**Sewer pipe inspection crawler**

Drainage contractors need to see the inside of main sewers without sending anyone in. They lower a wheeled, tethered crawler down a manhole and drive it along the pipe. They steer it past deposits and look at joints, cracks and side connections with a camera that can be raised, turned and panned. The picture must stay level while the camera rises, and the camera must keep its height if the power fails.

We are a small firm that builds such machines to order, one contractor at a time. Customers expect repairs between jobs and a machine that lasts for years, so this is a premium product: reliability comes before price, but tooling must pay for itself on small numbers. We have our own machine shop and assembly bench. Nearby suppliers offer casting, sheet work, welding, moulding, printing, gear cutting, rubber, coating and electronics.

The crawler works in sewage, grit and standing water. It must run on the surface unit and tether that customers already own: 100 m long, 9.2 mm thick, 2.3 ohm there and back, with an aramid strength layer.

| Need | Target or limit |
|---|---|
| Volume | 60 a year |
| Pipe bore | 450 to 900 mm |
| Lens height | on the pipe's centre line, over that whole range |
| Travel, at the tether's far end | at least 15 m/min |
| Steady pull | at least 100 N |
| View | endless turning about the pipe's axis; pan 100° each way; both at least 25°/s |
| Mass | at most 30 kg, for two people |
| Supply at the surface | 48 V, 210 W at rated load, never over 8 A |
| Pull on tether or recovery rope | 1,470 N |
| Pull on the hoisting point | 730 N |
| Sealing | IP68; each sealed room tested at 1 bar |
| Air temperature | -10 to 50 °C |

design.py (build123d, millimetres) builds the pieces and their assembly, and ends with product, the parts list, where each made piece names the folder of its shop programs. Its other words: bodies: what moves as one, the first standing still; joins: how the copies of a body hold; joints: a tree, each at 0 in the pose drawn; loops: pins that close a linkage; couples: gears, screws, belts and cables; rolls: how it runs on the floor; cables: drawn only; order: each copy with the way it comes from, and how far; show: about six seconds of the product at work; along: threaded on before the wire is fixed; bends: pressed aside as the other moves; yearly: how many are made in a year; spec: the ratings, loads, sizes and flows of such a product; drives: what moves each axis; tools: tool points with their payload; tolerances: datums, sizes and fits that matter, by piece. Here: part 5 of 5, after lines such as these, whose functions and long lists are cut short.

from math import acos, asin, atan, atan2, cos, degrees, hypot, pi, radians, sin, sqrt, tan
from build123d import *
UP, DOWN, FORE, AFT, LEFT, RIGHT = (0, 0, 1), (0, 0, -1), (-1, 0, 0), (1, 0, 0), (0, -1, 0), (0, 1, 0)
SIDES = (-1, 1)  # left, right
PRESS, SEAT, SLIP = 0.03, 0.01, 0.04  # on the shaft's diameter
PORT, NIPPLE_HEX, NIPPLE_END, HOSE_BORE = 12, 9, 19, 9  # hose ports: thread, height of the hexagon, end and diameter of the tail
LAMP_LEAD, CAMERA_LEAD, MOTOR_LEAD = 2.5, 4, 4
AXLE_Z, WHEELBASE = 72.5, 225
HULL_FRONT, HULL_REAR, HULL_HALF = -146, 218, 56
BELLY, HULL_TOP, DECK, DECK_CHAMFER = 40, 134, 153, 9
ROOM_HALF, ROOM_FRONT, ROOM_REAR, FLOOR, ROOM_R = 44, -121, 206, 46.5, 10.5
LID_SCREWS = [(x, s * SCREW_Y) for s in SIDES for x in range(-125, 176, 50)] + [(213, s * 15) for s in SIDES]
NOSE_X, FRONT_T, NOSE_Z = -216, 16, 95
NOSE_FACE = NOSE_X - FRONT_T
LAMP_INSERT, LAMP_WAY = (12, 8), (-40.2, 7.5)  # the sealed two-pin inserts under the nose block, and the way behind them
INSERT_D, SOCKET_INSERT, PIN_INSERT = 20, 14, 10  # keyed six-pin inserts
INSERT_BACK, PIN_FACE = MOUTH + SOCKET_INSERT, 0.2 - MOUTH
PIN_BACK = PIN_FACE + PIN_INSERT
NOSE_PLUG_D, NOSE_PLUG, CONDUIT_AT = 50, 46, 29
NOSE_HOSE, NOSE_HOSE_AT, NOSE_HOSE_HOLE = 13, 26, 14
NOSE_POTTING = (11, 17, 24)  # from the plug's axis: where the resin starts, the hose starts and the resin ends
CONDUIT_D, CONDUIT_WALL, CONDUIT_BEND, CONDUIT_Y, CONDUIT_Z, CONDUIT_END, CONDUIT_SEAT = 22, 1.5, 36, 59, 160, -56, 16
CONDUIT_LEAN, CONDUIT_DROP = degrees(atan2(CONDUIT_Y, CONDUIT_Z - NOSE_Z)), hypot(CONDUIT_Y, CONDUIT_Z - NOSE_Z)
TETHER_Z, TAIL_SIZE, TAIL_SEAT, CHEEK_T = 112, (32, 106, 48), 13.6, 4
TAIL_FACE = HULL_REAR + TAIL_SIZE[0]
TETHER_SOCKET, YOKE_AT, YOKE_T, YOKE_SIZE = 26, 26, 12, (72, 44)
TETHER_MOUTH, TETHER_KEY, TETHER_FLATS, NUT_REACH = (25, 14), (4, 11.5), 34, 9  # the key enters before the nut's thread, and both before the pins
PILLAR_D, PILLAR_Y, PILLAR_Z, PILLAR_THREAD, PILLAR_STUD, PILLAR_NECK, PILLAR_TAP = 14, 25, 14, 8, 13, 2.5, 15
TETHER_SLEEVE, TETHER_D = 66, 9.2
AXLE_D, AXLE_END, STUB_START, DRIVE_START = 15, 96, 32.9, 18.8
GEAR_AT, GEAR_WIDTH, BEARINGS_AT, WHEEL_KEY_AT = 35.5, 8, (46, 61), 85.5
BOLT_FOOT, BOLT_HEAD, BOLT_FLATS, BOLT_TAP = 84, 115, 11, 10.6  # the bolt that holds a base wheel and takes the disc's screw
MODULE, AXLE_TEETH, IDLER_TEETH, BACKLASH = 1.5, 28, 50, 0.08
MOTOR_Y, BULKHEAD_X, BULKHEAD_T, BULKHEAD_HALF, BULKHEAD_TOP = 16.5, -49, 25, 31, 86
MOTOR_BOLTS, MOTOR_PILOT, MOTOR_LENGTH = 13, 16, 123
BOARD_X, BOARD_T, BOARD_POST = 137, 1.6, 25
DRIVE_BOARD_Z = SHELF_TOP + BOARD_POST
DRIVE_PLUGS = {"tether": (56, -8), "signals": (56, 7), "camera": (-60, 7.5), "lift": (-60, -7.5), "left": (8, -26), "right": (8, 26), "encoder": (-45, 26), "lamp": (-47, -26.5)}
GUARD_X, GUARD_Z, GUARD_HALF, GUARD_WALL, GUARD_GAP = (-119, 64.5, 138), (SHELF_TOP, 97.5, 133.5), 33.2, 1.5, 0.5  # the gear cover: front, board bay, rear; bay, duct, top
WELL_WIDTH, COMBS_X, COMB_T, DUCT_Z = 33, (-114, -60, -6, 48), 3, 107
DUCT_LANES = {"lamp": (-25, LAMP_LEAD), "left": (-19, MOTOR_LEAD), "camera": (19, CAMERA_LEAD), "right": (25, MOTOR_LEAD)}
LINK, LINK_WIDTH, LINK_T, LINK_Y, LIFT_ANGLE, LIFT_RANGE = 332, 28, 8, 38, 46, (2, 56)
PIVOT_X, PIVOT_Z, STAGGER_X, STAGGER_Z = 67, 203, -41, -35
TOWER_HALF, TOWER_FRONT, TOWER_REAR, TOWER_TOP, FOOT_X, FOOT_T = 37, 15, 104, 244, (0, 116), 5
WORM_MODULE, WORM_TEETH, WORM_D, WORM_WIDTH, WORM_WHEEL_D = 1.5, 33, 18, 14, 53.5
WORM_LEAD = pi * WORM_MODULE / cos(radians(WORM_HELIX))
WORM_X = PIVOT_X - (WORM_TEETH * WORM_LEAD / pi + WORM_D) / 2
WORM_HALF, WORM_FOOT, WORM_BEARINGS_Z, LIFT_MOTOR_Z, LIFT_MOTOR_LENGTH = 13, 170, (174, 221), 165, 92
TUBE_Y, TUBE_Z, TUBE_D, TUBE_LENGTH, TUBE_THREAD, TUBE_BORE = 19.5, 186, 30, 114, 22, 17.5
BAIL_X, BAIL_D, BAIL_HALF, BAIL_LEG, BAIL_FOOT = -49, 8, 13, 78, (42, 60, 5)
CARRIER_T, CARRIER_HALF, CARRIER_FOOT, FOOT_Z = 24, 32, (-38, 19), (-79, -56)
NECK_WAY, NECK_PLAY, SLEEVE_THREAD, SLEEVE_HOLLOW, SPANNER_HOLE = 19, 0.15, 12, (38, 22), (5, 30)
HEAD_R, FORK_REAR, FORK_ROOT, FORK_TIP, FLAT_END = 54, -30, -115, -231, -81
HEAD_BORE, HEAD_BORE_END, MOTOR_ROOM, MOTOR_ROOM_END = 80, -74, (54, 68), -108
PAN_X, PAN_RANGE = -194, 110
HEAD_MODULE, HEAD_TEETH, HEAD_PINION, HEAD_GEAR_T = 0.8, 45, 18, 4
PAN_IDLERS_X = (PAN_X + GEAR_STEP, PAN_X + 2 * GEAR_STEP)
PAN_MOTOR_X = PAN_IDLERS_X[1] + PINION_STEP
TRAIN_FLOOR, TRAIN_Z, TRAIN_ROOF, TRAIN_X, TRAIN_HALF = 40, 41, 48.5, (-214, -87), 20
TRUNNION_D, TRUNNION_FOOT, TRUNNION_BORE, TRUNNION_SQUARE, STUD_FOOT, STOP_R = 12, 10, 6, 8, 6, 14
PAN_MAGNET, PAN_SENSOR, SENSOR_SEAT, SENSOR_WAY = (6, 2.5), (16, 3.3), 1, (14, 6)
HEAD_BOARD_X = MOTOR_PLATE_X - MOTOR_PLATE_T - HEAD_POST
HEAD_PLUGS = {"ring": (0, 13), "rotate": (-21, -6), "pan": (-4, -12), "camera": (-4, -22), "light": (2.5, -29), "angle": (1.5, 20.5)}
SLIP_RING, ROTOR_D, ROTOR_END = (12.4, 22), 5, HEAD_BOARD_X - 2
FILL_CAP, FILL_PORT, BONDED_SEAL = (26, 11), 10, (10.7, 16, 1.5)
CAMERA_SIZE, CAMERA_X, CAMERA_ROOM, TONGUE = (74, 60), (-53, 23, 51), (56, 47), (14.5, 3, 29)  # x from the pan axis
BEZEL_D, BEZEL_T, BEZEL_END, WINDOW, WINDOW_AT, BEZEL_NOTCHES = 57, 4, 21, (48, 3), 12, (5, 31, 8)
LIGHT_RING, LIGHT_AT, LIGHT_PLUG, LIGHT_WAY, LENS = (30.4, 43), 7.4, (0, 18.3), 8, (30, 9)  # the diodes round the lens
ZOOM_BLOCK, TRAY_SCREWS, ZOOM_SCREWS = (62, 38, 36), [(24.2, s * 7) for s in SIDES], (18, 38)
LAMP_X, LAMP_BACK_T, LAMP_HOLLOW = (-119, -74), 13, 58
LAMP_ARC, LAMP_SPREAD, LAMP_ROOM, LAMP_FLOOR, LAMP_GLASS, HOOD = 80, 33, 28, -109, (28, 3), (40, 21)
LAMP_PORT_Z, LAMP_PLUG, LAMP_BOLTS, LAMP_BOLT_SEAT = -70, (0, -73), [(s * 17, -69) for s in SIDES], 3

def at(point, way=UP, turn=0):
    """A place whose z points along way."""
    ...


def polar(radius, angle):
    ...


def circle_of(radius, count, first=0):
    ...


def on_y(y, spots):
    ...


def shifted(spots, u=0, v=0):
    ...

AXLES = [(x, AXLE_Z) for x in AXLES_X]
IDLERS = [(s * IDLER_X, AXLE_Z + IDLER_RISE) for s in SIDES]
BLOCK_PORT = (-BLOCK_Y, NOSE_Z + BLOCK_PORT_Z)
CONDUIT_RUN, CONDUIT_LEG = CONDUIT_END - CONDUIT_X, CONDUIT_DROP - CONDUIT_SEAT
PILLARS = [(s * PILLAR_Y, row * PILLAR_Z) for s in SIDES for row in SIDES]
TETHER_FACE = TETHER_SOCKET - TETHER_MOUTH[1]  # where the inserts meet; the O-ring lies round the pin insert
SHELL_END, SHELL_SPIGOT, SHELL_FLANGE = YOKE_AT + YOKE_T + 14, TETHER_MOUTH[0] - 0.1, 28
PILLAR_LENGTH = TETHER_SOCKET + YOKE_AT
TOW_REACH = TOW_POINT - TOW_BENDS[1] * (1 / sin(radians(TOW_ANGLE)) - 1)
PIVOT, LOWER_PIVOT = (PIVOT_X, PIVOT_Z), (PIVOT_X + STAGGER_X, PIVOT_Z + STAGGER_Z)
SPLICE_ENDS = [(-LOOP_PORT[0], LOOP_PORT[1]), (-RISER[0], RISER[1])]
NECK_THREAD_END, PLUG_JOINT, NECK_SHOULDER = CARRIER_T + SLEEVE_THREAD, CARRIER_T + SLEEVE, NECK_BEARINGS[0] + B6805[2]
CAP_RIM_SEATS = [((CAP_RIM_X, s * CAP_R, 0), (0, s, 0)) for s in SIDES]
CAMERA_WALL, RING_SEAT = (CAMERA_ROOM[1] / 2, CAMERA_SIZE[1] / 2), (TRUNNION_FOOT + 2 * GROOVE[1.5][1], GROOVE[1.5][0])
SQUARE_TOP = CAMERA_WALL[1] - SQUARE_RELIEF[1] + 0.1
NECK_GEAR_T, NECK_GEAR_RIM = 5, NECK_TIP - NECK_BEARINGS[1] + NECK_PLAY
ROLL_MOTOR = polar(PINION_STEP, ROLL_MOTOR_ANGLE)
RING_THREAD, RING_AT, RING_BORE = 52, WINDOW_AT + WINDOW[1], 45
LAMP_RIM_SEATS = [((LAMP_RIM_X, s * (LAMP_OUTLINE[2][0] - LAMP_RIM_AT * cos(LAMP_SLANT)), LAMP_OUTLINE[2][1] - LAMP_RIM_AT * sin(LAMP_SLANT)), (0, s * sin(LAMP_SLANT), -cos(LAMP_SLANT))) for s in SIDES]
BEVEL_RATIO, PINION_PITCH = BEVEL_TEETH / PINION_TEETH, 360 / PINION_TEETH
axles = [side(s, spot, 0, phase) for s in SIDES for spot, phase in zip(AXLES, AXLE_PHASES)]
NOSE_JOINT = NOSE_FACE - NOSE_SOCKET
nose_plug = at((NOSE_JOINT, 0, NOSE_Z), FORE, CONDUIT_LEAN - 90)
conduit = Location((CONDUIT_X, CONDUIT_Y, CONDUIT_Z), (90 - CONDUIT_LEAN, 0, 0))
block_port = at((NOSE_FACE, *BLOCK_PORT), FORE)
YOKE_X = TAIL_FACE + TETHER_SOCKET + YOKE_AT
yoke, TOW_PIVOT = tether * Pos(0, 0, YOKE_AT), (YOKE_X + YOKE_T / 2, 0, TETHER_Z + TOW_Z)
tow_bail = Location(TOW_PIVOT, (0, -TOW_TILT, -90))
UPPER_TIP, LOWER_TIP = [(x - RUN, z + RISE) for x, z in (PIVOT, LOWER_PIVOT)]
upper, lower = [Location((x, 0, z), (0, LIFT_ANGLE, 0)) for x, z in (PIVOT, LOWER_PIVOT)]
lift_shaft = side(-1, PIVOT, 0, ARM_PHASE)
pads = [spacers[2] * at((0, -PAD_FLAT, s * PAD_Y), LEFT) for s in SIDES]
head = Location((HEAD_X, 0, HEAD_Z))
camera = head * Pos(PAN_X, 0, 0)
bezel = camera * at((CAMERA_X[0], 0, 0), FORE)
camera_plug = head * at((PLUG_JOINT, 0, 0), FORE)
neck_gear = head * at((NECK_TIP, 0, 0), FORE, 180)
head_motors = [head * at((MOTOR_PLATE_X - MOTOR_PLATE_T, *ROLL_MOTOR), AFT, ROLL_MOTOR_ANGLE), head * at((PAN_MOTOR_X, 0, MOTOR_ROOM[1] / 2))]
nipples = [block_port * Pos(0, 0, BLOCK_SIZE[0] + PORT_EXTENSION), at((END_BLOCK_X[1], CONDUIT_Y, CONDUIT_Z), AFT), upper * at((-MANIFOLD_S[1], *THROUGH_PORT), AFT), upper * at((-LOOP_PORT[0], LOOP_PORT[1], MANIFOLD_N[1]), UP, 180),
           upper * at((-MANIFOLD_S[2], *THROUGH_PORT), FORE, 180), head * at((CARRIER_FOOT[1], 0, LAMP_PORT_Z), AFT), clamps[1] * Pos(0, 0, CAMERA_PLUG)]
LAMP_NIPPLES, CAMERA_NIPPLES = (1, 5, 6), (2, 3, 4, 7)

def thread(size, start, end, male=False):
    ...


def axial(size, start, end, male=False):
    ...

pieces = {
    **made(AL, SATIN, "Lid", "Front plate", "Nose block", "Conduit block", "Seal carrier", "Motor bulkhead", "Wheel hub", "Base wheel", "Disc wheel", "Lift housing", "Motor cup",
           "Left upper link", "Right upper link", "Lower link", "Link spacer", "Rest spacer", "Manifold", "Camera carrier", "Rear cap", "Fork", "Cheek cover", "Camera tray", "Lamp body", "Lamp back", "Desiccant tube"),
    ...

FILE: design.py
for name, threads in {
    "Yoke pillar": [axial(PILLAR_THREAD, -PILLAR_NECK, -PILLAR_STUD, True), axial(PILLAR_THREAD, PILLAR_LENGTH, PILLAR_LENGTH - PILLAR_TAP)], "Wheel bolt": [axial(6, AXLE_END + 1, BOLT_FOOT, True), axial(6, BOLT_HEAD, BOLT_HEAD - BOLT_TAP)],
    "Neck": [thread(30, (CARRIER_T + 1, 0, 0), (NECK_THREAD_END, 0, 0), True)], "Neck sleeve": [axial(30, 0, SLEEVE_THREAD)],
    "Tail block": [thread(24, (TAIL_SIZE[0], 0, 0), (TAIL_SIZE[0] - 13, 0, 0)), *[thread(PILLAR_THREAD, (TAIL_SIZE[0], y, z), (TAIL_SIZE[0] - PILLAR_TAP, y, z)) for y, z in PILLARS]],
    "Tether socket": [axial(24, -2.5, -11, True), axial(30, 10, TETHER_SOCKET, True)], "Coupling nut": [axial(30, -NUT_REACH, 1)],
    "Stub axle": [axial(6, AXLE_END, AXLE_END - 16)],
    "Tether shell": [axial(22, YOKE_AT + YOKE_T + 1, SHELL_END, True)], "Tether sleeve": [axial(22, 0, 15)],
    "Desiccant tube": [axial(22, -2, -6, True)], "Sonde tube": [axial(22, -2, -6, True)], "Head fill cap": [axial(FILL_PORT, -2, -8, True)], "Fork": [thread(FILL_PORT, (FORK_ROOT, 0, 0), (MOTOR_ROOM_END, 0, 0))],
    "Lift housing": [thread(22, (TOWER_REAR, s * TUBE_Y, TUBE_Z), (TOWER_REAR - 7, s * TUBE_Y, TUBE_Z)) for s in SIDES],
    "Lens bezel": [axial(RING_THREAD, BEZEL_END, RING_AT + 2)], "Window ring": [axial(RING_THREAD, RING_AT, BEZEL_END + 1.5, True)],
}.items():
    pieces[name]["threads"] = threads


def n(name, *numbers):
    return [f"{name}-{k}" for k in numbers or (1,)]


def first(name, count):
    return n(name, *range(1, count + 1))


def nth(name, k, count):
    """The k-th set of count copies."""
    return n(name, *range(count * (k - 1) + 1, count * k + 1))


def one(*names):
    return [f"{name}-1" for name in names]


def rings(name, k=1):
    return n(f"{name} inner ring", k) + n(f"{name} outer ring", k)


def put(copies, way=None, travel=None):
    return {"put": copies, **({"from": list(way), "travel": travel} if way else {})}


def via(copies, *moves):
    return {"put": copies, "path": [[v * length for v in way] for way, length in moves]}


def group(name, *steps):
    return {"group": name, "steps": list(steps)}


def way_of(place, axis="z_dir"):
    return tuple(round(v, 6) for v in getattr(Plane(place), axis))


def against(way):
    return tuple(-v for v in way)


def spot(place, x=0, y=0, z=0):
    return [round(v, 2) for v in (place * Pos(x, y, z)).position]


def hinge(name, on, moves, point, axis, **more):
    return {"name": name, "type": "hinge", "on": on, "moves": moves, "at": list(point), "axis": list(axis), **more}


def couple(follows, drive, ratio, follower, driver):
    return {"follows": follows, "drive": drive, "ratio": ratio, "between": [follower, driver]}


def joined(how, *pairs):
    return [[a, b, how] for a, b in pairs]


bodies, joints, couples, joins = {"frame": []}, [], [], []
gear_steps, wheel_steps, motor_steps = [], [], []
water_stops = dict(zip(LAMP_NIPPLES + CAMERA_NIPPLES, first("Lamp lead potting", len(LAMP_NIPPLES)) + first("Camera lead potting", len(CAMERA_NIPPLES))))
for k, (s, hand) in enumerate(zip(SIDES, ("left", "right"))):
    out, inward, m = (0, s, 0), (0, -s, 0), k + 1
    names = [f"{hand} front wheel", f"{hand} middle wheel", f"{hand} drive"]
    for j, (place, (x, z)) in reversed(list(enumerate(zip(("front", "rear"), IDLERS)))):
        i, idler = 2 * k + j + 1, f"{hand} {place} idler"
        bodies[idler] = n("Idler gear", i) + n("Idler bearing outer ring", i)
        joints.append(hinge(idler, "frame", idler, (x, s * (GEAR_AT + 3), z), LEFT))
        couples += [couple(idler, names[j + 1], -AXLE_TEETH / IDLER_TEETH, f"Idler gear-{i}", f"Axle gear-{3 * k + j + 2}"),
                    couple(names[j], idler, -IDLER_TEETH / AXLE_TEETH, f"Axle gear-{3 * k + j + 1}", f"Idler gear-{i}")]
        joins += joined("press", (f"Idler pin-{i}", "Hull-1"), (f"Idler bearing outer ring-{i}", f"Idler gear-{i}"))
        gear_steps += [group(f"idler pin {i}", put(n("Idler pin", i)), put(n("Idler O-ring", i), inward, 25)), put([f"@idler pin {i}"], out, 30),
                       group(idler, put(n("Idler gear", i)), put(rings("Idler bearing", i), inward, 12)), via([f"@{idler}"], (inward, 12), (UP, 100)), put(n("Pin clip", i), UP, 70)]
    for j, (name, (x, z)) in enumerate(zip(names, AXLES)):
        a, o = 3 * k + j + 1, 2 * k + j // 2 + 1
        axle, keyed = f"Drive axle-{m}" if j == 1 else f"Stub axle-{o}", way_of(axles[a - 1], "x_dir")
        inner_keys = n("Axle key", a) + (n("Axle key", 6 + m) if j == 1 else [])
        bodies[name] = [axle, *inner_keys, f"Wheel key-{a}", *nth("Axle bearing inner ring", a, 2), *nth("Hub screw", a, 3), *[f"{p}-{a}" for p in ("Axle gear", "Axle clip", "Wheel hub", "Base wheel", "Base tyre")]]
        bodies[name] += n("Bevel wheel", m) + n("Wheel screw", m) if j == 1 else [*[f"{p}-{o}" for p in ("Wheel bolt", "Disc wheel", "Tyre", "Disc screw")], *nth("Drive pin", o, 3)]
        joints.append(hinge(name, "frame", name, (x, s * (HULL_HALF + 2), z), LEFT))
        joins += joined("press", *[(r, axle) for r in nth("Axle bearing inner ring", a, 2)], (f"Axle lip seal-{a}", f"Seal carrier-{a}")) + joined("glue", (f"Base tyre-{a}", f"Base wheel-{a}"))
        joins += joined("snap", (f"Axle clip-{a}", axle))
        gear_steps += [
            group(f"seals {a}", put(n("Seal carrier", a)), put(n("Axle O-ring", 2 * a - 1), inward, 35), put(n("Axle O-ring", 2 * a), out, 15), put(n("Axle lip seal", a), out, 12), put(n("Carrier O-ring", a), inward, 12)),
            group(f"axle {a}", put([axle]), put(rings("Axle bearing", 2 * a - 1), inward, 45), put(rings("Axle bearing", 2 * a), out, 45), put([f"@seals {a}"], out, 60), put(inner_keys + n("Wheel key", a), keyed, 30)),
            put([f"@axle {a}"], out, 50), put(nth("Carrier screw", a, 3), out, 20),
            via(n("Axle gear", a), (inward, 27.5 if j == 1 else 15), (FORE, 70) if j == 0 else (UP, 100))]
        if j == 1:
            gear_steps.append(via(n("Bevel wheel", m), (inward, 17), (UP, 100)))
        gear_steps.append(put(n("Axle clip", a), *((FORE, 55) if j == 0 else (UP, 85))))
        wheel_steps += [group(f"base wheel {a}", put(n("Base wheel", a)), put(n("Base tyre", a), inward, 30), put(n("Wheel hub", a), inward, 22), put(nth("Hub screw", a, 3), out, 20)), put([f"@base wheel {a}"], out, 25)]
        if j == 1:
            wheel_steps.append(put(n("Wheel screw", m), out, 28))
        else:
            joins += joined("glue", (f"Tyre-{o}", f"Disc wheel-{o}")) + joined("press", *[(p, f"Disc wheel-{o}") for p in nth("Drive pin", o, 3)])
            wheel_steps += [put(n("Wheel bolt", o), out, 24), group(f"disc wheel {o}", put(n("Disc wheel", o)), put(n("Tyre", o), inward, 25), put(nth("Drive pin", o, 3), inward, 15)),
                            put([f"@disc wheel {o}"], out, 15), put(n("Disc screw", o), out, 24)]
    bodies[f"{hand} pinion"] = n("Bevel pinion", m) + n("Drive motor shaft", m) + n("Pinion head bearing inner ring", m) + n("Pinion tail bearing inner ring", m)
    joints.append(hinge(f"{hand} pinion", "frame", f"{hand} pinion", (BULKHEAD_X, s * MOTOR_Y, AXLE_Z), FORE))
    couples.append(couple(f"{hand} pinion", names[1], s * BEVEL_RATIO, f"Bevel pinion-{m}", f"Bevel wheel-{m}"))
    joins += joined("press", *[(f"Pinion {end} bearing inner ring-{m}", f"Bevel pinion-{m}") for end in ("head", "tail")])
    motor_steps += [group(f"{hand} pinion", put(n("Bevel pinion", m)), put(rings("Pinion head bearing", m), FORE, 22), put(rings("Pinion tail bearing", m), FORE, 10)), put([f"@{hand} pinion"], AFT, 25),
                    put(n("Drive motor", m) + n("Drive motor shaft", m), FORE, 30), put(nth("Drive motor screw", m, 4), AFT, 40)]

bodies.update({
    "tow bail": one("Tow bail"),
    "worm": one("Worm", "Lift motor shaft", "Worm foot bearing inner ring", "Worm top bearing inner ring"),
    "upper arm": [*one("Lift shaft", "Lift key", "Worm wheel", "Encoder magnet", "Left upper link", "Right upper link", "Link spacer", "Manifold", "Manifold seal", "Manifold cover"),
                  *first("Manifold cover screw", 4), *first("Lift bearing inner ring", 2),
                  *first("Lift shaft O-ring", 2), *first("Shaft cap", 2), *first("Shaft screw", 2), *n("Link screw", 1, 4, 7, 8), *n("Pivot pin", 3, 4), *n("Hose nipple", 3, 4, 5), *n("Hose clip", 3, 4, 5),
                  *[water_stops[k] for k in (3, 4, 5)]],
    "lower arm": [*first("Lower link", 2), "Link spacer-2", "Rest spacer-1", *first("Rest pad", 2), *n("Link screw", 2, 3, 5, 6), *n("Pivot pin", 1, 2, 5, 6)],
    "carrier": [*one("Camera carrier", "Neck", "Index pin", "Neck sleeve", "Sleeve screw", "Camera plug", "Neck gear", "Slip ring", "Lamp body", "Lamp back", "Lamp seal", "Lamp board", "Lamp bezel"),
                *[f"{p}-2" for p in ("Plug O-ring", "Socket insert", "Pin insert", "Clamp ring", "Clamp screw")], *n("Pivot bush", 3, 4, 5, 6), *n("Hose nipple", 6, 7), *n("Hose clip", 6, 7), "Port O-ring-1",
                *first("Neck bearing inner ring", 2), *first("Neck gear screw", 3), *first("Slip ring screw", 3), *first("Lamp back screw", 4), *first("Lamp board screw", 2), *first("Lamp O-ring", 3), *first("Lamp window", 3),
                *first("Lamp bezel screw", 6), *first("Lamp bolt", 2), *one("Lamp valve", "Lamp desiccant"), *n("Rim screw", 3, 4), water_stops[6], water_stops[7]],
    "head": [*one("Fork", "Rear cap", "Neck lip seal", "Rear cap O-ring", "Slip ring rotor", "Motor plate", "Head board", "Head fill cap", "Fill cap washer", "Head valve", "Head desiccant", "Pan sensor"),
             *first("Rear cap screw", 6), *first("Long standoff", 3), *first("Short standoff", 3), *first("Rim screw", 2),
             *n("Board screw", 5, 6, 7), *first("Cheek cover screw", 12), *first("Bumper screw", 4), *n("Pin clip", 5, 6),
             *[c for p in ("Neck bearing outer ring", "Head motor", "Rotate motor screw", "Pan motor screw", "Cheek cover", "Cheek seal", "Bumper", "Pan bearing outer ring", "Pan X-ring", "Gear stud") for c in first(p, 2)]],
    "rotate pinion": one("Head pinion", "Head motor shaft"),
    "pan pinion": n("Head pinion", 2) + n("Head motor shaft", 2),
    "front pan idler": n("Pan gear", 2),
    "rear pan idler": n("Pan gear", 3),
    "camera": [*one("Camera body", "Camera back", "Drive trunnion", "Hollow trunnion", "Pan gear", "Pan stop pin", "Lens bezel", "Window O-ring", "Camera window", "Window ring", "Camera tray", "Zoom camera"),
               *one("Drive trunnion clip", "Hollow trunnion clip", "Pan magnet", "Light ring", "Lens baffle"),
               *first("Camera back screw", 4), *first("Bezel screw", 4), *[c for p in ("Pan bearing inner ring", "Trunnion O-ring", "Pan washer", "Camera seal", "Tray screw", "Zoom camera screw") for c in first(p, 2)]],
})
# The lower link and the carrier follow the lift through the loop, and have no range of their own
joints += [
    hinge("lift", "frame", "upper arm", (PIVOT_X, 0, PIVOT_Z), RIGHT, range=[a - LIFT_ANGLE for a in LIFT_RANGE]),
    hinge("worm", "frame", "worm", (WORM_X, 0, PIVOT_Z), UP),
    hinge("lower link", "frame", "lower arm", *on_y(0, [LOWER_PIVOT]), RIGHT),
    hinge("level", "upper arm", "carrier", *on_y(0, [UPPER_TIP]), RIGHT),
    hinge("rotate", "carrier", "head", spot(head, -30), FORE),
    hinge("rotate pinion", "head", "rotate pinion", spot(head_motors[0]), FORE),
    hinge("pan", "head", "camera", spot(camera), UP, range=[-PAN_RANGE, PAN_RANGE]),
    hinge("front pan idler", "head", "front pan idler", spot(head, PAN_IDLERS_X[0], 0, TRAIN_Z + 2), UP),
    hinge("rear pan idler", "head", "rear pan idler", spot(head, PAN_IDLERS_X[1], 0, TRAIN_Z + 2), UP),
    hinge("pan pinion", "head", "pan pinion", spot(head_motors[1]), UP),
    hinge("tow bail", "frame", "tow bail", TOW_PIVOT, LEFT, slack=True),  # with no pull on it, its bow lies on the tether
]
couples += [
    couple("worm", "lift", -WORM_TEETH, "Worm-1", "Worm wheel-1"),
    couple("rotate pinion", "rotate", HEAD_TEETH / HEAD_PINION, "Head pinion-1", "Neck gear-1"),
    couple("front pan idler", "pan", -1, "Pan gear-2", "Pan gear-1"),
    couple("rear pan idler", "front pan idler", -1, "Pan gear-3", "Pan gear-2"),
    couple("pan pinion", "rear pan idler", -HEAD_TEETH / HEAD_PINION, "Head pinion-2", "Pan gear-3"),
]
# Bushes and lip seals are sold oversize and drawn as fitted
joins += joined("press", *zip(first("Pivot bush", 6), n("Lift housing") * 2 + n("Camera carrier") * 4),
                *zip(first("Pivot pin", 6), first("Lower link", 2) + one("Left upper link", "Right upper link") + first("Lower link", 2)),
                *zip(first("Lift lip seal", 2), one("Lift cover", "Lift housing")), *zip(first("Lift bearing outer ring", 2), one("Lift cover", "Lift housing")),
                ("Worm top bearing outer ring-1", "Lift housing-1"), ("Worm foot bearing inner ring-1", "Worm-1"), ("Index pin-1", "Neck-1"), ("Neck lip seal-1", "Rear cap-1"),
                *[(r, "Rear cap-1") for r in first("Neck bearing outer ring", 2)], *[(r, "Fork-1") for r in first("Pan bearing outer ring", 2) + first("Gear stud", 2)],
                *[(pin, "Hull-1") for pin in first("Bulkhead pin", 2)], ("Pan gear-1", "Drive trunnion-1"),
                ("Pan stop pin-1", "Pan gear-1"), ("Tether grommet-1", "Tether shell-1"))
# Epoxy for inserts, conduit, sensor and light ring; retaining compound for magnets, pinions and the tether socket's thread; silicone, which gives, for the slip ring's rotor
joins += joined("glue", *zip(first("Socket insert", 3), one("Nose socket", "Camera plug", "Tether shell")), *zip(first("Pin insert", 3), one("Nose plug", "Neck", "Tether socket")),
                ("Lamp socket insert-1", "Front plate-1"), ("Lamp pin insert-1", "Nose block-1"), ("Conduit-1", "Nose plug-1"), ("Conduit-1", "Conduit block-1"), ("Tether socket-1", "Tail block-1"),
                ("Light ring-1", "Lens bezel-1"), ("Lens baffle-1", "Zoom camera-1"), ("Pan sensor-1", "Cheek cover-1"), ("Pan magnet-1", "Drive trunnion-1"), ("Head desiccant-1", "Fork-1"),
                ("Slip ring rotor-1", "Head board-1"), ("Encoder magnet-1", "Lift shaft-1"), *zip(first("Head pinion", 2), first("Head motor shaft", 2)), ("Lamp desiccant-1", "Lamp back-1"),
                ("Nose potting-1", "Nose plug-1"), *[(stop, f"Hose nipple-{k}") for k, stop in water_stops.items()])
# A hose clip squeezes its hose, which is among the cables, onto the nipple
joins += joined("clamp", *zip(n("Clamp ring", 1, 1, 2, 2), one("Nose socket", "Nose plug", "Neck sleeve", "Camera plug")), *zip(first("Hose clip", 7), first("Hose nipple", 7)))
joins += joined("snap", *zip(first("Pin clip", 6), first("Idler pin", 4) + first("Gear stud", 2)), *[(f"{t} trunnion clip-1", f"{t} trunnion-1") for t in ("Drive", "Hollow")])
joins += joined("weld", ("Hoist bail-1", "Bail foot-1"))


def poured(copy):
    return {"put": [copy], "in_place": "poured"}


def hose_end(k):
    way = way_of(nipples[k - 1])
    return [put(n("Hose nipple", k), way, 12), poured(water_stops[k]), put(n("Hose clip", k), way, 12)]


# Threaded pieces are put straight in, and leads and hoses, which go on as their ends are fitted, have no steps
order = [
    put(one("Hull")), put(first("Bulkhead pin", 2), UP, 90), *gear_steps,
    group("motors", put(one("Motor bulkhead")), *motor_steps), put(["@motors"], FORE, 145), put(first("Bulkhead screw", 2), UP, 100),
    put(first("Board standoff", 4), UP, 90), put(one("Ballast"), UP, 90), put(first("Ballast screw", 2), UP, 95), put(one("Gear cover"), UP, 90), put(first("Gear cover screw", 2), UP, 90),
    put(one("Drive board"), UP, 65), put(first("Board screw", 4), UP, 65),
    group("front housing", put(one("Front housing")), put(one("Hull seal"), AFT, 25), put(one("Front seal"), FORE, 10), put(one("Front deck plate"), UP, 10), put(first("Deck screw", 4), UP, 12),
          put(n("Blanking screw", 1, 2), LEFT, 12), put(n("Blanking screw", 3, 4), RIGHT, 12)),
    group("front plate", put(one("Front plate")), put(n("Blanking screw", 5), UP, 12), put(one("Purge valve"), FORE, 20), put(one("Socket O-ring", "Block O-ring", "Lamp socket insert"), FORE, 12),
          put(one("Nose socket"), FORE, 20), put(first("Socket screw", 3), AFT, 28), put(one("Socket insert"), FORE, 35)),
    put(["@front housing"], FORE, 55), put(["@front plate"], FORE, 15), put(first("Tie screw", 4), FORE, 135),
    group("nose block", put(one("Nose block")), put(one("Lamp pin insert"), AFT, 12), put(one("Port extension"), FORE, 12), *hose_end(1)), put(["@nose block"], FORE, 45), put(first("Nose screw", 2), FORE, 45),
    group("tail", put(one("Tail block")), put(one("Tail O-ring"), FORE, 10), put(n("Tail O-ring", 2), AFT, 10), put(one("Tether socket"), AFT, 20), put(n("Pin insert", 3), AFT, 28), put(one("Tether O-ring"), AFT, 20)),
    put(["@tail"], AFT, 15), put(first("Tail screw", 4), AFT, 60), put(first("Yoke pillar", 4), AFT, 45),
    put(one("Tail cheek"), LEFT, 40), put(n("Tail cheek", 2), RIGHT, 40), put(nth("Cheek screw", 1, 2), LEFT, 20), put(nth("Cheek screw", 2, 2), RIGHT, 20),
    group("lift shaft", put(one("Lift shaft")), put(one("Encoder magnet"), RIGHT, 45), put(one("Lift key"), way_of(lift_shaft, "x_dir"), 15), put(one("Worm wheel"), LEFT, 60),
          put(one("Lift shaft O-ring"), LEFT, 25), put(n("Lift shaft O-ring", 2), RIGHT, 25)),
    group("lift cover", put(one("Lift cover")), put(rings("Lift bearing"), RIGHT, 12), put(one("Lift lip seal"), LEFT, 12), put(one("Lift cover O-ring"), RIGHT, 16)),
    group("worm", put(one("Worm")), put(rings("Worm foot bearing"), DOWN, 20)),
    group("lift motor", put(one("Motor cup")), put(one("Lift motor", "Lift motor shaft"), DOWN, 32), put(first("Lift motor screw", 3), UP, 22)),
    group("lift gearbox", put(one("Lift housing")), put(rings("Worm top bearing"), DOWN, 82), put(rings("Lift bearing", 2), LEFT, 65), put(n("Lift lip seal", 2), RIGHT, 16), put(one("Lift encoder"), LEFT, 58),
          put(first("Encoder screw", 2), LEFT, 60), put(one("Shoulder screw"), UP, 62),
          put(["@lift shaft"], LEFT, 88), put(["@lift cover"], LEFT, 35), put(first("Lift cover screw", 4), LEFT, 20),
          {**put(["@worm"], DOWN, 80), "lead": WORM_LEAD, "at": [WORM_X, 0, PIVOT_Z]}, put(one("Worm shim"), DOWN, 30), put(["@lift motor"], DOWN, 30), put(first("Cup screw", 3), DOWN, 90),
          put(one("Pivot bush"), LEFT, 20), put(n("Pivot bush", 2), RIGHT, 20), put(first("Tube O-ring", 2), AFT, 15)),
    group("bail", put(one("Bail foot")), put(one("Hoist bail"), UP, 10)),
    group("lid", put(one("Lid")), put(one("Lid seal"), DOWN, 10), put(one("Lift housing seal", "Fill valve", "Lid deck plate"), UP, 15), put(n("Deck screw", 5, 6), UP, 12),
          put(["@bail"], UP, 10), put(first("Bail screw", 4), UP, 20), put(["@lift gearbox"], UP, 90), put(first("Lift housing screw", 4), UP, 100)),
    put(["@lid"], UP, 90), put(first("Lid screw", len(LID_SCREWS)), UP, 35),
    group("sonde", put(one("Sonde tube")), put(one("Sonde"), FORE, 105)), put(["@sonde"], AFT, 15),
    put(one("Conduit block"), RIGHT, 40), put(first("Conduit block screw", 2), RIGHT, 30), *hose_end(2), put(one("Clamp ring"), FORE, 25),
    group("conduit", put(one("Nose plug")), put(one("Pin insert"), AFT, 15), put(one("Plug O-ring"), AFT, 10), put(one("Conduit"), (0, sin(radians(CONDUIT_LEAN)), cos(radians(CONDUIT_LEAN))), 15),
          poured("Nose potting-1")),
    put(["@conduit"], FORE, 35), put(one("Clamp screw"), LEFT, 70),
    group("rotate motor", put(one("Motor plate")), put(one("Head motor", "Head motor shaft"), FORE, 18), put(first("Rotate motor screw", 2), AFT, 18), put(one("Head pinion"), AFT, 10)),
    group("neck", put(one("Neck")), put(one("Index pin"), UP, 15), put(n("Plug O-ring", 2), AFT, 10), put(n("Pin insert", 2), AFT, 15)),
    group("rear cap", put(one("Rear cap")), *[put(n("Rim screw", k), way, 10) for k, (_, way) in enumerate(CAP_RIM_SEATS, 1)],
          put(rings("Neck bearing"), AFT, 20), put(rings("Neck bearing", 2), FORE, 12), put(one("Neck lip seal"), AFT, 12), put(one("Rear cap O-ring"), FORE, 12),
          put(["@neck"], AFT, 40), put(one("Neck gear"), FORE, 10), put(first("Neck gear screw", 3), FORE, 15), put(one("Slip ring", "Slip ring rotor"), FORE, 28), put(first("Slip ring screw", 3), FORE, 20),
          put(first("Long standoff", 3), FORE, 25), put(["@rotate motor"], FORE, 20), put(first("Short standoff", 3), FORE, 12), put(one("Head board"), FORE, 55), put(n("Board screw", 5, 6, 7), FORE, 12)),
    group("camera body", put(one("Camera body")), put(one("Camera seal"), FORE, 10), put(one("Trunnion O-ring"), UP, 8), put(n("Trunnion O-ring", 2), DOWN, 8),
          put(one("Pan washer"), UP, 8), put(n("Pan washer", 2), DOWN, 8)),
    group("camera back", put(one("Camera back")), put(n("Camera seal", 2), FORE, 10)),
    group("camera shell", put(["@camera body"]), put(["@camera back"], AFT, 25), put(first("Camera back screw", 4), AFT, 40)),
    group("zoom camera", put(one("Zoom camera")), put(one("Lens baffle"), FORE, 8)),
    group("camera front", put(one("Lens bezel")), put(one("Light ring"), FORE, 18), put(one("Window O-ring"), FORE, 16), put(one("Camera window"), FORE, 16), put(one("Window ring"), FORE, 12),
          put(one("Camera tray"), AFT, 10), put(first("Tray screw", 2), AFT, 60), put(["@zoom camera"], AFT, 70), put(first("Zoom camera screw", 2), RIGHT, 25)),
    group("drive trunnion", put(one("Drive trunnion")), put(one("Pan gear"), UP, 10), put(one("Pan stop pin"), DOWN, 25), put(one("Pan magnet"), UP, 8)),
    group("fill cap", put(one("Head fill cap")), put(one("Fill cap washer"), AFT, 12), put(one("Head valve"), FORE, 14)),
    group("upper cover", put(one("Cheek cover")), put(one("Pan sensor"), DOWN, 12)),
    group("head", put(one("Fork")), put(["@fill cap"], FORE, 130), put(one("Head desiccant"), AFT, 85), put(one("Pan X-ring"), UP, 25), put(n("Pan X-ring", 2), DOWN, 25),
          put(rings("Pan bearing"), UP, 22), put(rings("Pan bearing", 2), DOWN, 22), put(first("Gear stud", 2), UP, 22), put(["@camera shell"], FORE, 100),
          put(["@drive trunnion"], UP, 35), put(one("Hollow trunnion"), DOWN, 35), put(one("Drive trunnion clip", "Hollow trunnion clip"), FORE, 70),
          via(n("Head motor", 2) + n("Head motor shaft", 2), (DOWN, 13), (AFT, 85)), put(first("Pan motor screw", 2), UP, 20),
          put(n("Pan gear", 2), UP, 15), put(n("Pan gear", 3), UP, 15), put(n("Head pinion", 2), UP, 15), put(n("Pin clip", 5, 6), RIGHT, 50),
          *[step for k, way, cover in ((1, UP, "@upper cover"), (2, DOWN, "Cheek cover-2")) for step in (put(n("Cheek seal", k), way, 15), put([cover], way, 15), put(nth("Cheek cover screw", k, 6), way, 20))],
          put(["@camera front"], FORE, 70), put(first("Bezel screw", 4), FORE, 35), put(first("Bumper", 2), FORE, 30), put(first("Bumper screw", 4), FORE, 35),
          put(["@rear cap"], AFT, 85), put(first("Rear cap screw", 6), AFT, 30)),
    group("lamp back", put(one("Lamp back")), put(one("Lamp valve"), DOWN, 50), put(one("Lamp desiccant"), FORE, 15), *[put(n("Rim screw", k), way, 10) for k, (_, way) in enumerate(LAMP_RIM_SEATS, 3)]),
    group("lamp", put(one("Lamp body")), put(first("Lamp O-ring", 3), FORE, 10), put(first("Lamp window", 3), FORE, 10), put(one("Lamp bezel"), FORE, 10), put(first("Lamp bezel screw", 6), FORE, 25),
          put(one("Lamp board"), AFT, 42), put(first("Lamp board screw", 2), AFT, 45), put(one("Lamp seal"), AFT, 10), put(["@lamp back"], AFT, 10), put(first("Lamp back screw", 4), AFT, 45), put(one("Port O-ring"), AFT, 10)),
    group("camera plug", put(one("Camera plug")), put(n("Socket insert", 2), FORE, 30), *hose_end(7)),
    group("carrier", put(one("Camera carrier")), put(n("Pivot bush", 3, 5), LEFT, 15), put(n("Pivot bush", 4, 6), RIGHT, 15), put(["@lamp"], FORE, 15), put(first("Lamp bolt", 2), AFT, 75), *hose_end(6),
          put(["@head"], FORE, 140), put(one("Neck sleeve"), AFT, 70), put(one("Sleeve screw"), UP, 22), put(n("Clamp ring", 2), AFT, 32), put(["@camera plug"], AFT, 30), put(n("Clamp screw", 2), LEFT, 45)),
    group("manifold", put(one("Manifold")), put(one("Manifold seal"), against(way_of(upper)), 10), put(one("Manifold cover"), against(way_of(upper)), 10), put(first("Manifold cover screw", 4), against(way_of(upper)), 14),
          *hose_end(3), *hose_end(4), *hose_end(5)),
    group("rest spacer", put(one("Rest spacer")), put(first("Rest pad", 2), way_of(pads[0]), 14)),
    group("right upper link", put(one("Right upper link")), put(n("Pivot pin", 4), LEFT, 15), put(["@manifold"], LEFT, 10), put(n("Link screw", 7, 8), RIGHT, 22), put(one("Link spacer"), LEFT, 10), put(n("Link screw", 4), RIGHT, 22)),
    group("right lower link", put(n("Lower link", 2)), put(n("Pivot pin", 2, 6), LEFT, 15), put(n("Link spacer", 2), LEFT, 10), put(["@rest spacer"], LEFT, 10), put(n("Link screw", 5, 6), RIGHT, 22)),
    group("left upper link", put(one("Left upper link")), put(n("Pivot pin", 3), RIGHT, 15)),
    group("left lower link", put(one("Lower link")), put(n("Pivot pin", 1, 5), RIGHT, 15)),
    put(["@right upper link"], RIGHT, 120), put(n("Shaft cap", 2), RIGHT, 35), put(n("Shaft screw", 2), RIGHT, 45), via(["@right lower link"], (RIGHT, 12), (UP, 3), (RIGHT, 110)),
    via(["@carrier"], (LEFT, 14), (FORE, 200)), put(["@left upper link"], LEFT, 45), put(one("Shaft cap"), LEFT, 35), put(one("Shaft screw", "Link screw"), LEFT, 45),
    put(["@left lower link"], LEFT, 45), put(n("Link screw", 2, 3), LEFT, 45),
    *wheel_steps,
    group("tether plug", put(one("Tether shell")), put(n("Socket insert", 3), FORE, 18), put(one("Tether grommet"), AFT, 15), put(one("Coupling nut"), AFT, 72), put(one("Tether yoke"), AFT, 30), put(one("Tether sleeve"), AFT, 20)),
    put(["@tether plug"], AFT, 22), put(first("Yoke screw", 4), AFT, 125), put(one("Tow bail"), AFT, 95), put(one("Tow pin"), LEFT, 25), put(n("Tow pin", 2), RIGHT, 25),
    group("desiccant", put(one("Desiccant tube")), put(one("Desiccant cartridge"), FORE, 105)), put(["@desiccant"], AFT, 15),
]


def lead(d, *points, finish="black rubber"):
    """Each point is a body, a place and a heading."""
    return {"d": d, "finish": finish, "through": [[body, list(point), list(way)] for body, point, way in points]}


def on(body, frame, *points):
    return [(body, spot(frame, *point), way_of(frame * at((0, 0, 0), way))) for point, way in points]


def run(*points):
    return [("frame", point, way) for point, way in points]


def hose(k, body, leaving=True):
    way = way_of(nipples[k - 1])
    return body, spot(nipples[k - 1], z=NIPPLE_END), way if leaving else against(way)


def to_drive_board(name, rise):
    x, y = DRIVE_PLUGS[name]
    return run(*[((BOARD_X + x, y, DRIVE_BOARD_Z + BOARD_T + z), DOWN) for z in (rise, 0)])


def to_head_board(name):
    return on("head", head, *[((HEAD_BOARD_X - BOARD_T - x, *HEAD_PLUGS[name]), AFT) for x in (6, 0)])


def down_the_cheek(y):
    return on("head", head, ((PAN_X, y, LEAD_Z + 6.5), DOWN), ((PAN_X + 6.5, y, LEAD_Z), AFT), ((PAN_MOTOR_X - 7, y, LEAD_Z), AFT), ((PAN_MOTOR_X, y, LEAD_Z + 7), UP), ((PAN_MOTOR_X, y, -34), UP))


def coil(radius, angles, stations):
    """A loose turn in the fork's motor room, which pays out when the rear cap is drawn off."""
    (start, end), (front, rear) = angles, stations
    steps, climb = round((start - end) / 60), (rear - front) / (radius * radians(start - end))
    turns = [(front + (rear - front) * k / steps, start + (end - start) * k / steps) for k in range(steps + 1)]
    return on("head", head, *[((x, *shifted([polar(radius, angle)], *COIL_SPOT)[0]), (climb, *polar(1, angle - 90))) for x, angle in turns])


def in_duct(name, start, end=COMBS_X[-1] + COMB_T / 2):
    return run(*[((x, DUCT_LANES[name][0], DUCT_Z), AFT) for x in (start, end)])


def potted(k, body, leaving=True):
    """Where a lead meets the resin in a nipple, from inside."""
    _, _, way = hose(k, body, leaving)
    return body, spot(nipples[k - 1]), way


MOTOR_END, LEAD_Z, SENSOR_LEAD_Z, UNDER_ZOOM = BULKHEAD_X - MOTOR_LENGTH, -TRAIN_ROOF + 1.3, TRAIN_ROOF - 1.1, -ZOOM_BLOCK[2] / 2 - 1.2
ZOOM_END, CORES, COIL_SPOT = CAMERA_X[0] + 2 + ZOOM_BLOCK[0], "#c0281e plastic", (-4, 5)
# 48 V, 8 A: fixed, from the surface unit, which holds the latching stop button that cuts it, through 100 m of tether (2.3 ohm) to the drive board's fuse:
#   4.3 A and 38 V there at rated load, 6.5 A and 33 V at peak torque, 7.6 A and 30 V with both bridges at their limit.
#   Two MOSFET bridges (100 V; 1.5 A, 2.5 A peak; a comparator on each shunt limits them to 3 A) feed the drive motors; each motor's lead also brings its encoder back. The controller reads the rail.
# 12 V, 3.7 A: from the drive board's converter, which runs down to 19 V. A DRV8871 (limited to 1.9 A) feeds the lift motor; a switch and a 1.1 A resetting fuse feed the lamp (0.7 A) by the sealed inserts
#   under the nose block, the nose hose, conduit, manifold and lamp hose; the camera line (1.5 A resetting fuse) takes 12 V, RS-485 and the video pair by the nose socket,
#   conduit, manifold, loop, camera plug and slip ring to the head board.
#   There two DRV8871 feed the rotate and pan motors, and a switch the light ring (0.2 A); its lead and the camera's leave by the lower cheek and the hollow trunnion.
# 5 V, 0.3 A: a regulator on the drive board and one on the head board, for the controllers, the encoders, the pan sensor, the line driver, the pressure sensors of hull and head,
#   the hull's inclinometer and the head's, which finds upright. The sonde has its own cell.
# There is no brake yet: the worm holds the arm only while its friction stays above about 0.08, and when commands are lost the drives ramp down in 0.3 s, which keeps the tail on the ground, before the bridges short the motors.
cables = [
    lead(TETHER_D, *run(((YOKE_X - YOKE_AT, 0, TETHER_Z), AFT), ((YOKE_X + 135, 0, TETHER_Z), AFT), ((525, 0, 70), (1, 0, -1.2))), finish="grey rubber"),
    # the nose hose is moulded to its bend; cut, it lets no water into the hull
    lead(13, hose(1, "frame"), *run(((-307, -42, 83), FORE), ((-331, -42, 107), UP), ((-312, -37, 126), (1, 0.55, 0))), *on("frame", nose_plug, *[((0, -r, NOSE_HOSE_AT), RIGHT) for r in (NOSE_PLUG_D / 2, NOSE_POTTING[1])])),
    lead(13, hose(2, "frame"), *run(((60, 60, 161), AFT), ((125, 60, 162), AFT), ((168, 52, 207), (0, -0.3, 1)), ((108, 38, 256), (-1, -0.2, 0.3))), hose(3, "upper arm", False)),
    lead(18, hose(7, "carrier"), ("carrier", (35, 0, 447), (1, 0, -0.8)), ("upper arm", (91, 0, 355), DOWN), hose(4, "upper arm", False)),
    # the lamp hose is 187 long, for a gap of 179 with the arm folded
    lead(15, hose(5, "upper arm"), ("upper arm", (-29, 19, 367), (-0.2, -0.5, 0.85)), ("upper arm", (-51, -8, 397), (-0.8, -0.45, 0.4)), ("carrier", (-95, -13, 407), (-1, 0.25, 0.05)), hose(6, "carrier", False)),
    # inside the hull, all in the gear cover; the two leads from the lid each have a loop, so that they are plugged with the lid held above the hull
    *[lead(d, *run(((TAIL_FACE + TETHER_FACE - PIN_INSERT, y, TETHER_Z), FORE), ((ROOM_REAR + 2, y, TETHER_Z), FORE)), *to_drive_board(name, 14), finish=CORES) for name, d, y in (("tether", 4, -3), ("signals", 3, 3))],

    lead(CAMERA_LEAD, *run(((NOSE_JOINT + INSERT_BACK, 0, NOSE_Z), AFT), ((NOSE_X + 16, 0, NOSE_Z), AFT)), *in_duct("camera", GUARD_X[0]), *run(((66, 14.5, DUCT_Z), (1, -0.62, 0))), *to_drive_board("camera", 11)),
    lead(LAMP_LEAD, *run(((NOSE_FACE + LAMP_INSERT[1], LAMP_WAY[0], BLOCK_PORT[1]), AFT), ((NOSE_X + 6, LAMP_WAY[0], BLOCK_PORT[1]), AFT)), *in_duct("lamp", HULL_FRONT - 14, 80), *to_drive_board("lamp", 14), finish=CORES),
    *[lead(MOTOR_LEAD, *run(((MOTOR_END, s * MOTOR_Y, AXLE_Z), FORE), ((MOTOR_END - 17, s * 19, AXLE_Z + 17), UP)), *in_duct(hand, MOTOR_END), *run(((85, s * 21, DUCT_Z), AFT), ((130, s * 24, DUCT_Z), (1, 0.1 * s, 0))),
           *to_drive_board(hand, 9)) for s, hand in zip(SIDES, ("left", "right"))],
    lead(3, *run(((WORM_X, 0, LIFT_MOTOR_Z - LIFT_MOTOR_LENGTH), DOWN), ((45, -4, 60), (1, -0.4, 0)), ((56, -8, 73), UP), ((56, -10, 108), UP), ((76, -10, 128), AFT), ((155, -10, 128), AFT), ((166, -10, 117), DOWN),
                 ((155, -9, 106), FORE), ((89, -7.5, 106), FORE)), *to_drive_board("lift", 12)),
    lead(2, *run(((PIVOT_X, 13, PIVOT_Z - 23), DOWN), ((PIVOT_X, 12, 142), DOWN), ((81, 12, 128), AFT), ((160, 12, 128), AFT), ((168, 14, 120), DOWN), ((160, 16, 112), FORE), ((102, 26, 112), FORE)),
         *to_drive_board("encoder", 20)),
    # through the nose block, the conduit, the manifold and the carrier
    lead(LAMP_LEAD, *on("frame", block_port, ((0, 0, LAMP_INSERT[1]), UP)), hose(1, "frame"), finish=CORES),
    lead(LAMP_LEAD, *on("frame", nose_plug, *[((0, -r, NOSE_HOSE_AT), RIGHT) for r in NOSE_POTTING[1::-1]], ((8, -3.3, NOSE_HOSE_AT), AFT)),
         *on("frame", conduit, ((0, -CONDUIT_BEND, 3.3), RIGHT), ((CONDUIT_BEND, 0, 3.3), AFT), ((CONDUIT_RUN - 15, 0, 3.3), AFT)), potted(2, "frame"), finish=CORES),
    lead(CAMERA_LEAD, *on("frame", nose_plug, ((0, 0, PIN_BACK), UP), ((0, 0, CONDUIT_AT - 13), UP), ((13, 0, CONDUIT_AT), AFT)), *on("frame", conduit, ((0, -CONDUIT_BEND, 0), RIGHT), ((CONDUIT_BEND, 0, 0), AFT)), hose(2, "frame")),
    *[lead(CAMERA_LEAD, potted(k, "upper arm"), hose(k, "upper arm")) for k in (3, 4)],
    lead(2, potted(3, "upper arm", False), *on("upper arm", upper, ((-99, 28, 29), FORE), ((*SPLICE_ENDS[1], 22), DOWN), ((*SPLICE_ENDS[1], 5), DOWN), ((-99.5, 22.5, -3), (3, -2, 0)), ((-78.5, 8.5, -3), (3, -2, 0)),
                                               ((*SPLICE_ENDS[0], 5), UP)), potted(4, "upper arm")),
    lead(LAMP_LEAD, potted(3, "upper arm", False), hose(5, "upper arm"), finish=CORES),
    lead(LAMP_LEAD, hose(6, "carrier", False), *on("carrier", head, ((LAMP_X[1], 0, LAMP_PORT_Z), FORE), ((LAMP_FLOOR + BOARD_T, *LAMP_PLUG), FORE)), finish=CORES),
    lead(CAMERA_LEAD, hose(7, "carrier", False), *on("carrier", camera_plug, ((0, 0, -INSERT_BACK), UP))),
    lead(4, *on("carrier", camera_plug, ((0, 0, PIN_BACK), UP)), *on("carrier", neck_gear, ((0, 0, NECK_GEAR_T - SLIP_RING[1]), UP))),
    # inside the head; the four leads from the fork each have a coil, so that they are plugged with the rear cap held clear of the barrel
    lead(2, *on("head", head, ((ROTOR_END, 0, 0), FORE), ((ROTOR_END - 5, 0, 0), FORE), ((ROTOR_END - 12, 0, 6.5), UP)), *to_head_board("ring")),
    lead(2, *on("head", head, ((-104, ROLL_MOTOR[0] + 3.5, ROLL_MOTOR[1] + 7.7), AFT), ((-82, ROLL_MOTOR[0] + 3.5, -9.5), AFT), ((-75, 14, -6), (0, -1, 0.15)), ((-75, -14.5, -6), LEFT)), *to_head_board("rotate"), finish=CORES),
    lead(2, *on("head", head, ((PAN_MOTOR_X + 7.5, 0, -12), AFT)), *coil(17.5, (255, -50), (-82, -79.5)), *to_head_board("pan"), finish=CORES),
    lead(1.5, *on("head", head, ((PAN_X + 7, 4, SENSOR_LEAD_Z), (2, 1, 0)), ((PAN_X + 32, SENSOR_WAY[0], SENSOR_LEAD_Z), AFT), ((PAN_MOTOR_X - 6, SENSOR_WAY[0], SENSOR_LEAD_Z), AFT),
                  ((PAN_MOTOR_X, SENSOR_WAY[0], TRAIN_Z), DOWN), ((PAN_MOTOR_X, SENSOR_WAY[0], 32), DOWN)), *coil(14.5, (0, -600), (-87, -80)), *to_head_board("angle"), finish=CORES),
    lead(2, *on("camera", camera, ((ZOOM_END, -1.2, -5.5), AFT), ((ZOOM_END + 7, -1.2, -12.5), DOWN), ((ZOOM_END, -1.2, UNDER_ZOOM), FORE), ((4.9, -1.2, UNDER_ZOOM), FORE), ((-1.4, -1.2, -25.6), DOWN)),
         *down_the_cheek(-1.2), *coil(21, (205, -45), (-86.5, -84.5)), *to_head_board("camera")),
    lead(1.5, *on("camera", camera, ((CAMERA_X[0] - LIGHT_AT, 0, -LIGHT_PLUG[1]), AFT), ((CAMERA_X[0] + 1, 1, UNDER_ZOOM), AFT), ((-4.5, 1.2, UNDER_ZOOM), AFT), ((1, 1.2, -25), DOWN)),
         *down_the_cheek(1.2), *coil(21, (215, -30), (-84, -82)), *to_head_board("light"), finish=CORES),
]


def square_faces(across):
    """The pan drive's square is held close on both pieces, so that it goes together and the camera has little play."""
    return {"general": "ISO 2768-mK", "features": [{"at": [round(x, 2), round(y, 2), (CAMERA_WALL[0] + SQUARE_TOP) / 2], "place": 0.012} for x, y in circle_of(across / 2, 4)]}


product = {
    "name": "Sewer pipe inspection crawler",
    "yearly": 60,
    "pieces": pieces,
    "bodies": bodies,
    "joins": joins,
    "joints": joints,
    "loops": [{"between": ["lower arm", "carrier"], "at": list(*on_y(0, [LOWER_TIP])), "axis": list(RIGHT)}],
    "couples": couples,
    "bends": [[pad, f"{plate} deck plate-1"] for pad in first("Rest pad", 2) for plate in ("Front", "Lid")],
    "tolerances": {"Camera body": square_faces(TRUNNION_SQUARE), "Drive trunnion": square_faces(TRUNNION_SQUARE - SLIP)},
    "drives": [
        *[{"joint": f"{hand} drive", "by": [f"Drive motor-{k}", f"Drive motor shaft-{k}"], "rated": 5, "peak": 8, "speed": 340} for k, hand in ((1, "left"), (2, "right"))],
        {"joint": "lift", "by": one("Lift motor", "Lift motor shaft"), "rated": 27, "peak": 31, "speed": 7},
        {"joint": "rotate", "by": one("Head motor", "Head motor shaft"), "rated": 1, "peak": 1.5, "speed": 30},
        {"joint": "pan", "by": n("Head motor", 2) + n("Head motor shaft", 2), "rated": 0.5, "peak": 1, "speed": 30},
    ],
    "tools": [{"on": "Camera window-1", "at": spot(bezel, z=WINDOW_AT + WINDOW[1]), "payload_kg": 0}],  # the arm's load is its own head and lamp
    "rolls": {"along": list(FORE), "wheels": [["left drive", "Tyre-2"], ["right drive", "Tyre-4"]]},  # the front wheels follow through the gears
    "cables": cables,
    "order": order,
    "show": [{"move": {"lift": -40}, "seconds": 1.5}, {"light": True, "move": {"roll": 400}, "seconds": 2}, {"move": {"lift": 0}, "seconds": 1.5}, {"move": {"pan": 90}, "seconds": 1},
             {"move": {"rotate": 360}, "seconds": 2}, {"move": {"pan": 0}, "seconds": 1}],
    "spec": {"grams": 22000, "volts": 48, "watts": 210, "ip": 68, "use": "outdoor, wet", "celsius": [-10, 50],
             "loads": [{"on": "Tether sleeve-1", "newtons": 1470, "way": list(AFT)}, {"on": "Hoist bail-1", "newtons": 730, "way": list(UP), "at": [BAIL_X, 0, DECK + 1 + BAIL_LEG + BAIL_HALF]},
                       {"on": "Tow bail-1", "newtons": 1470, "way": list(way_of(tow_bail, "y_dir")), "at": spot(tow_bail, y=TOW_REACH)},
                       {"in": "Hull-1", "bar": 1}, {"in": "Fork-1", "bar": 1}, {"in": "Lamp body-1", "bar": 1}]},
}
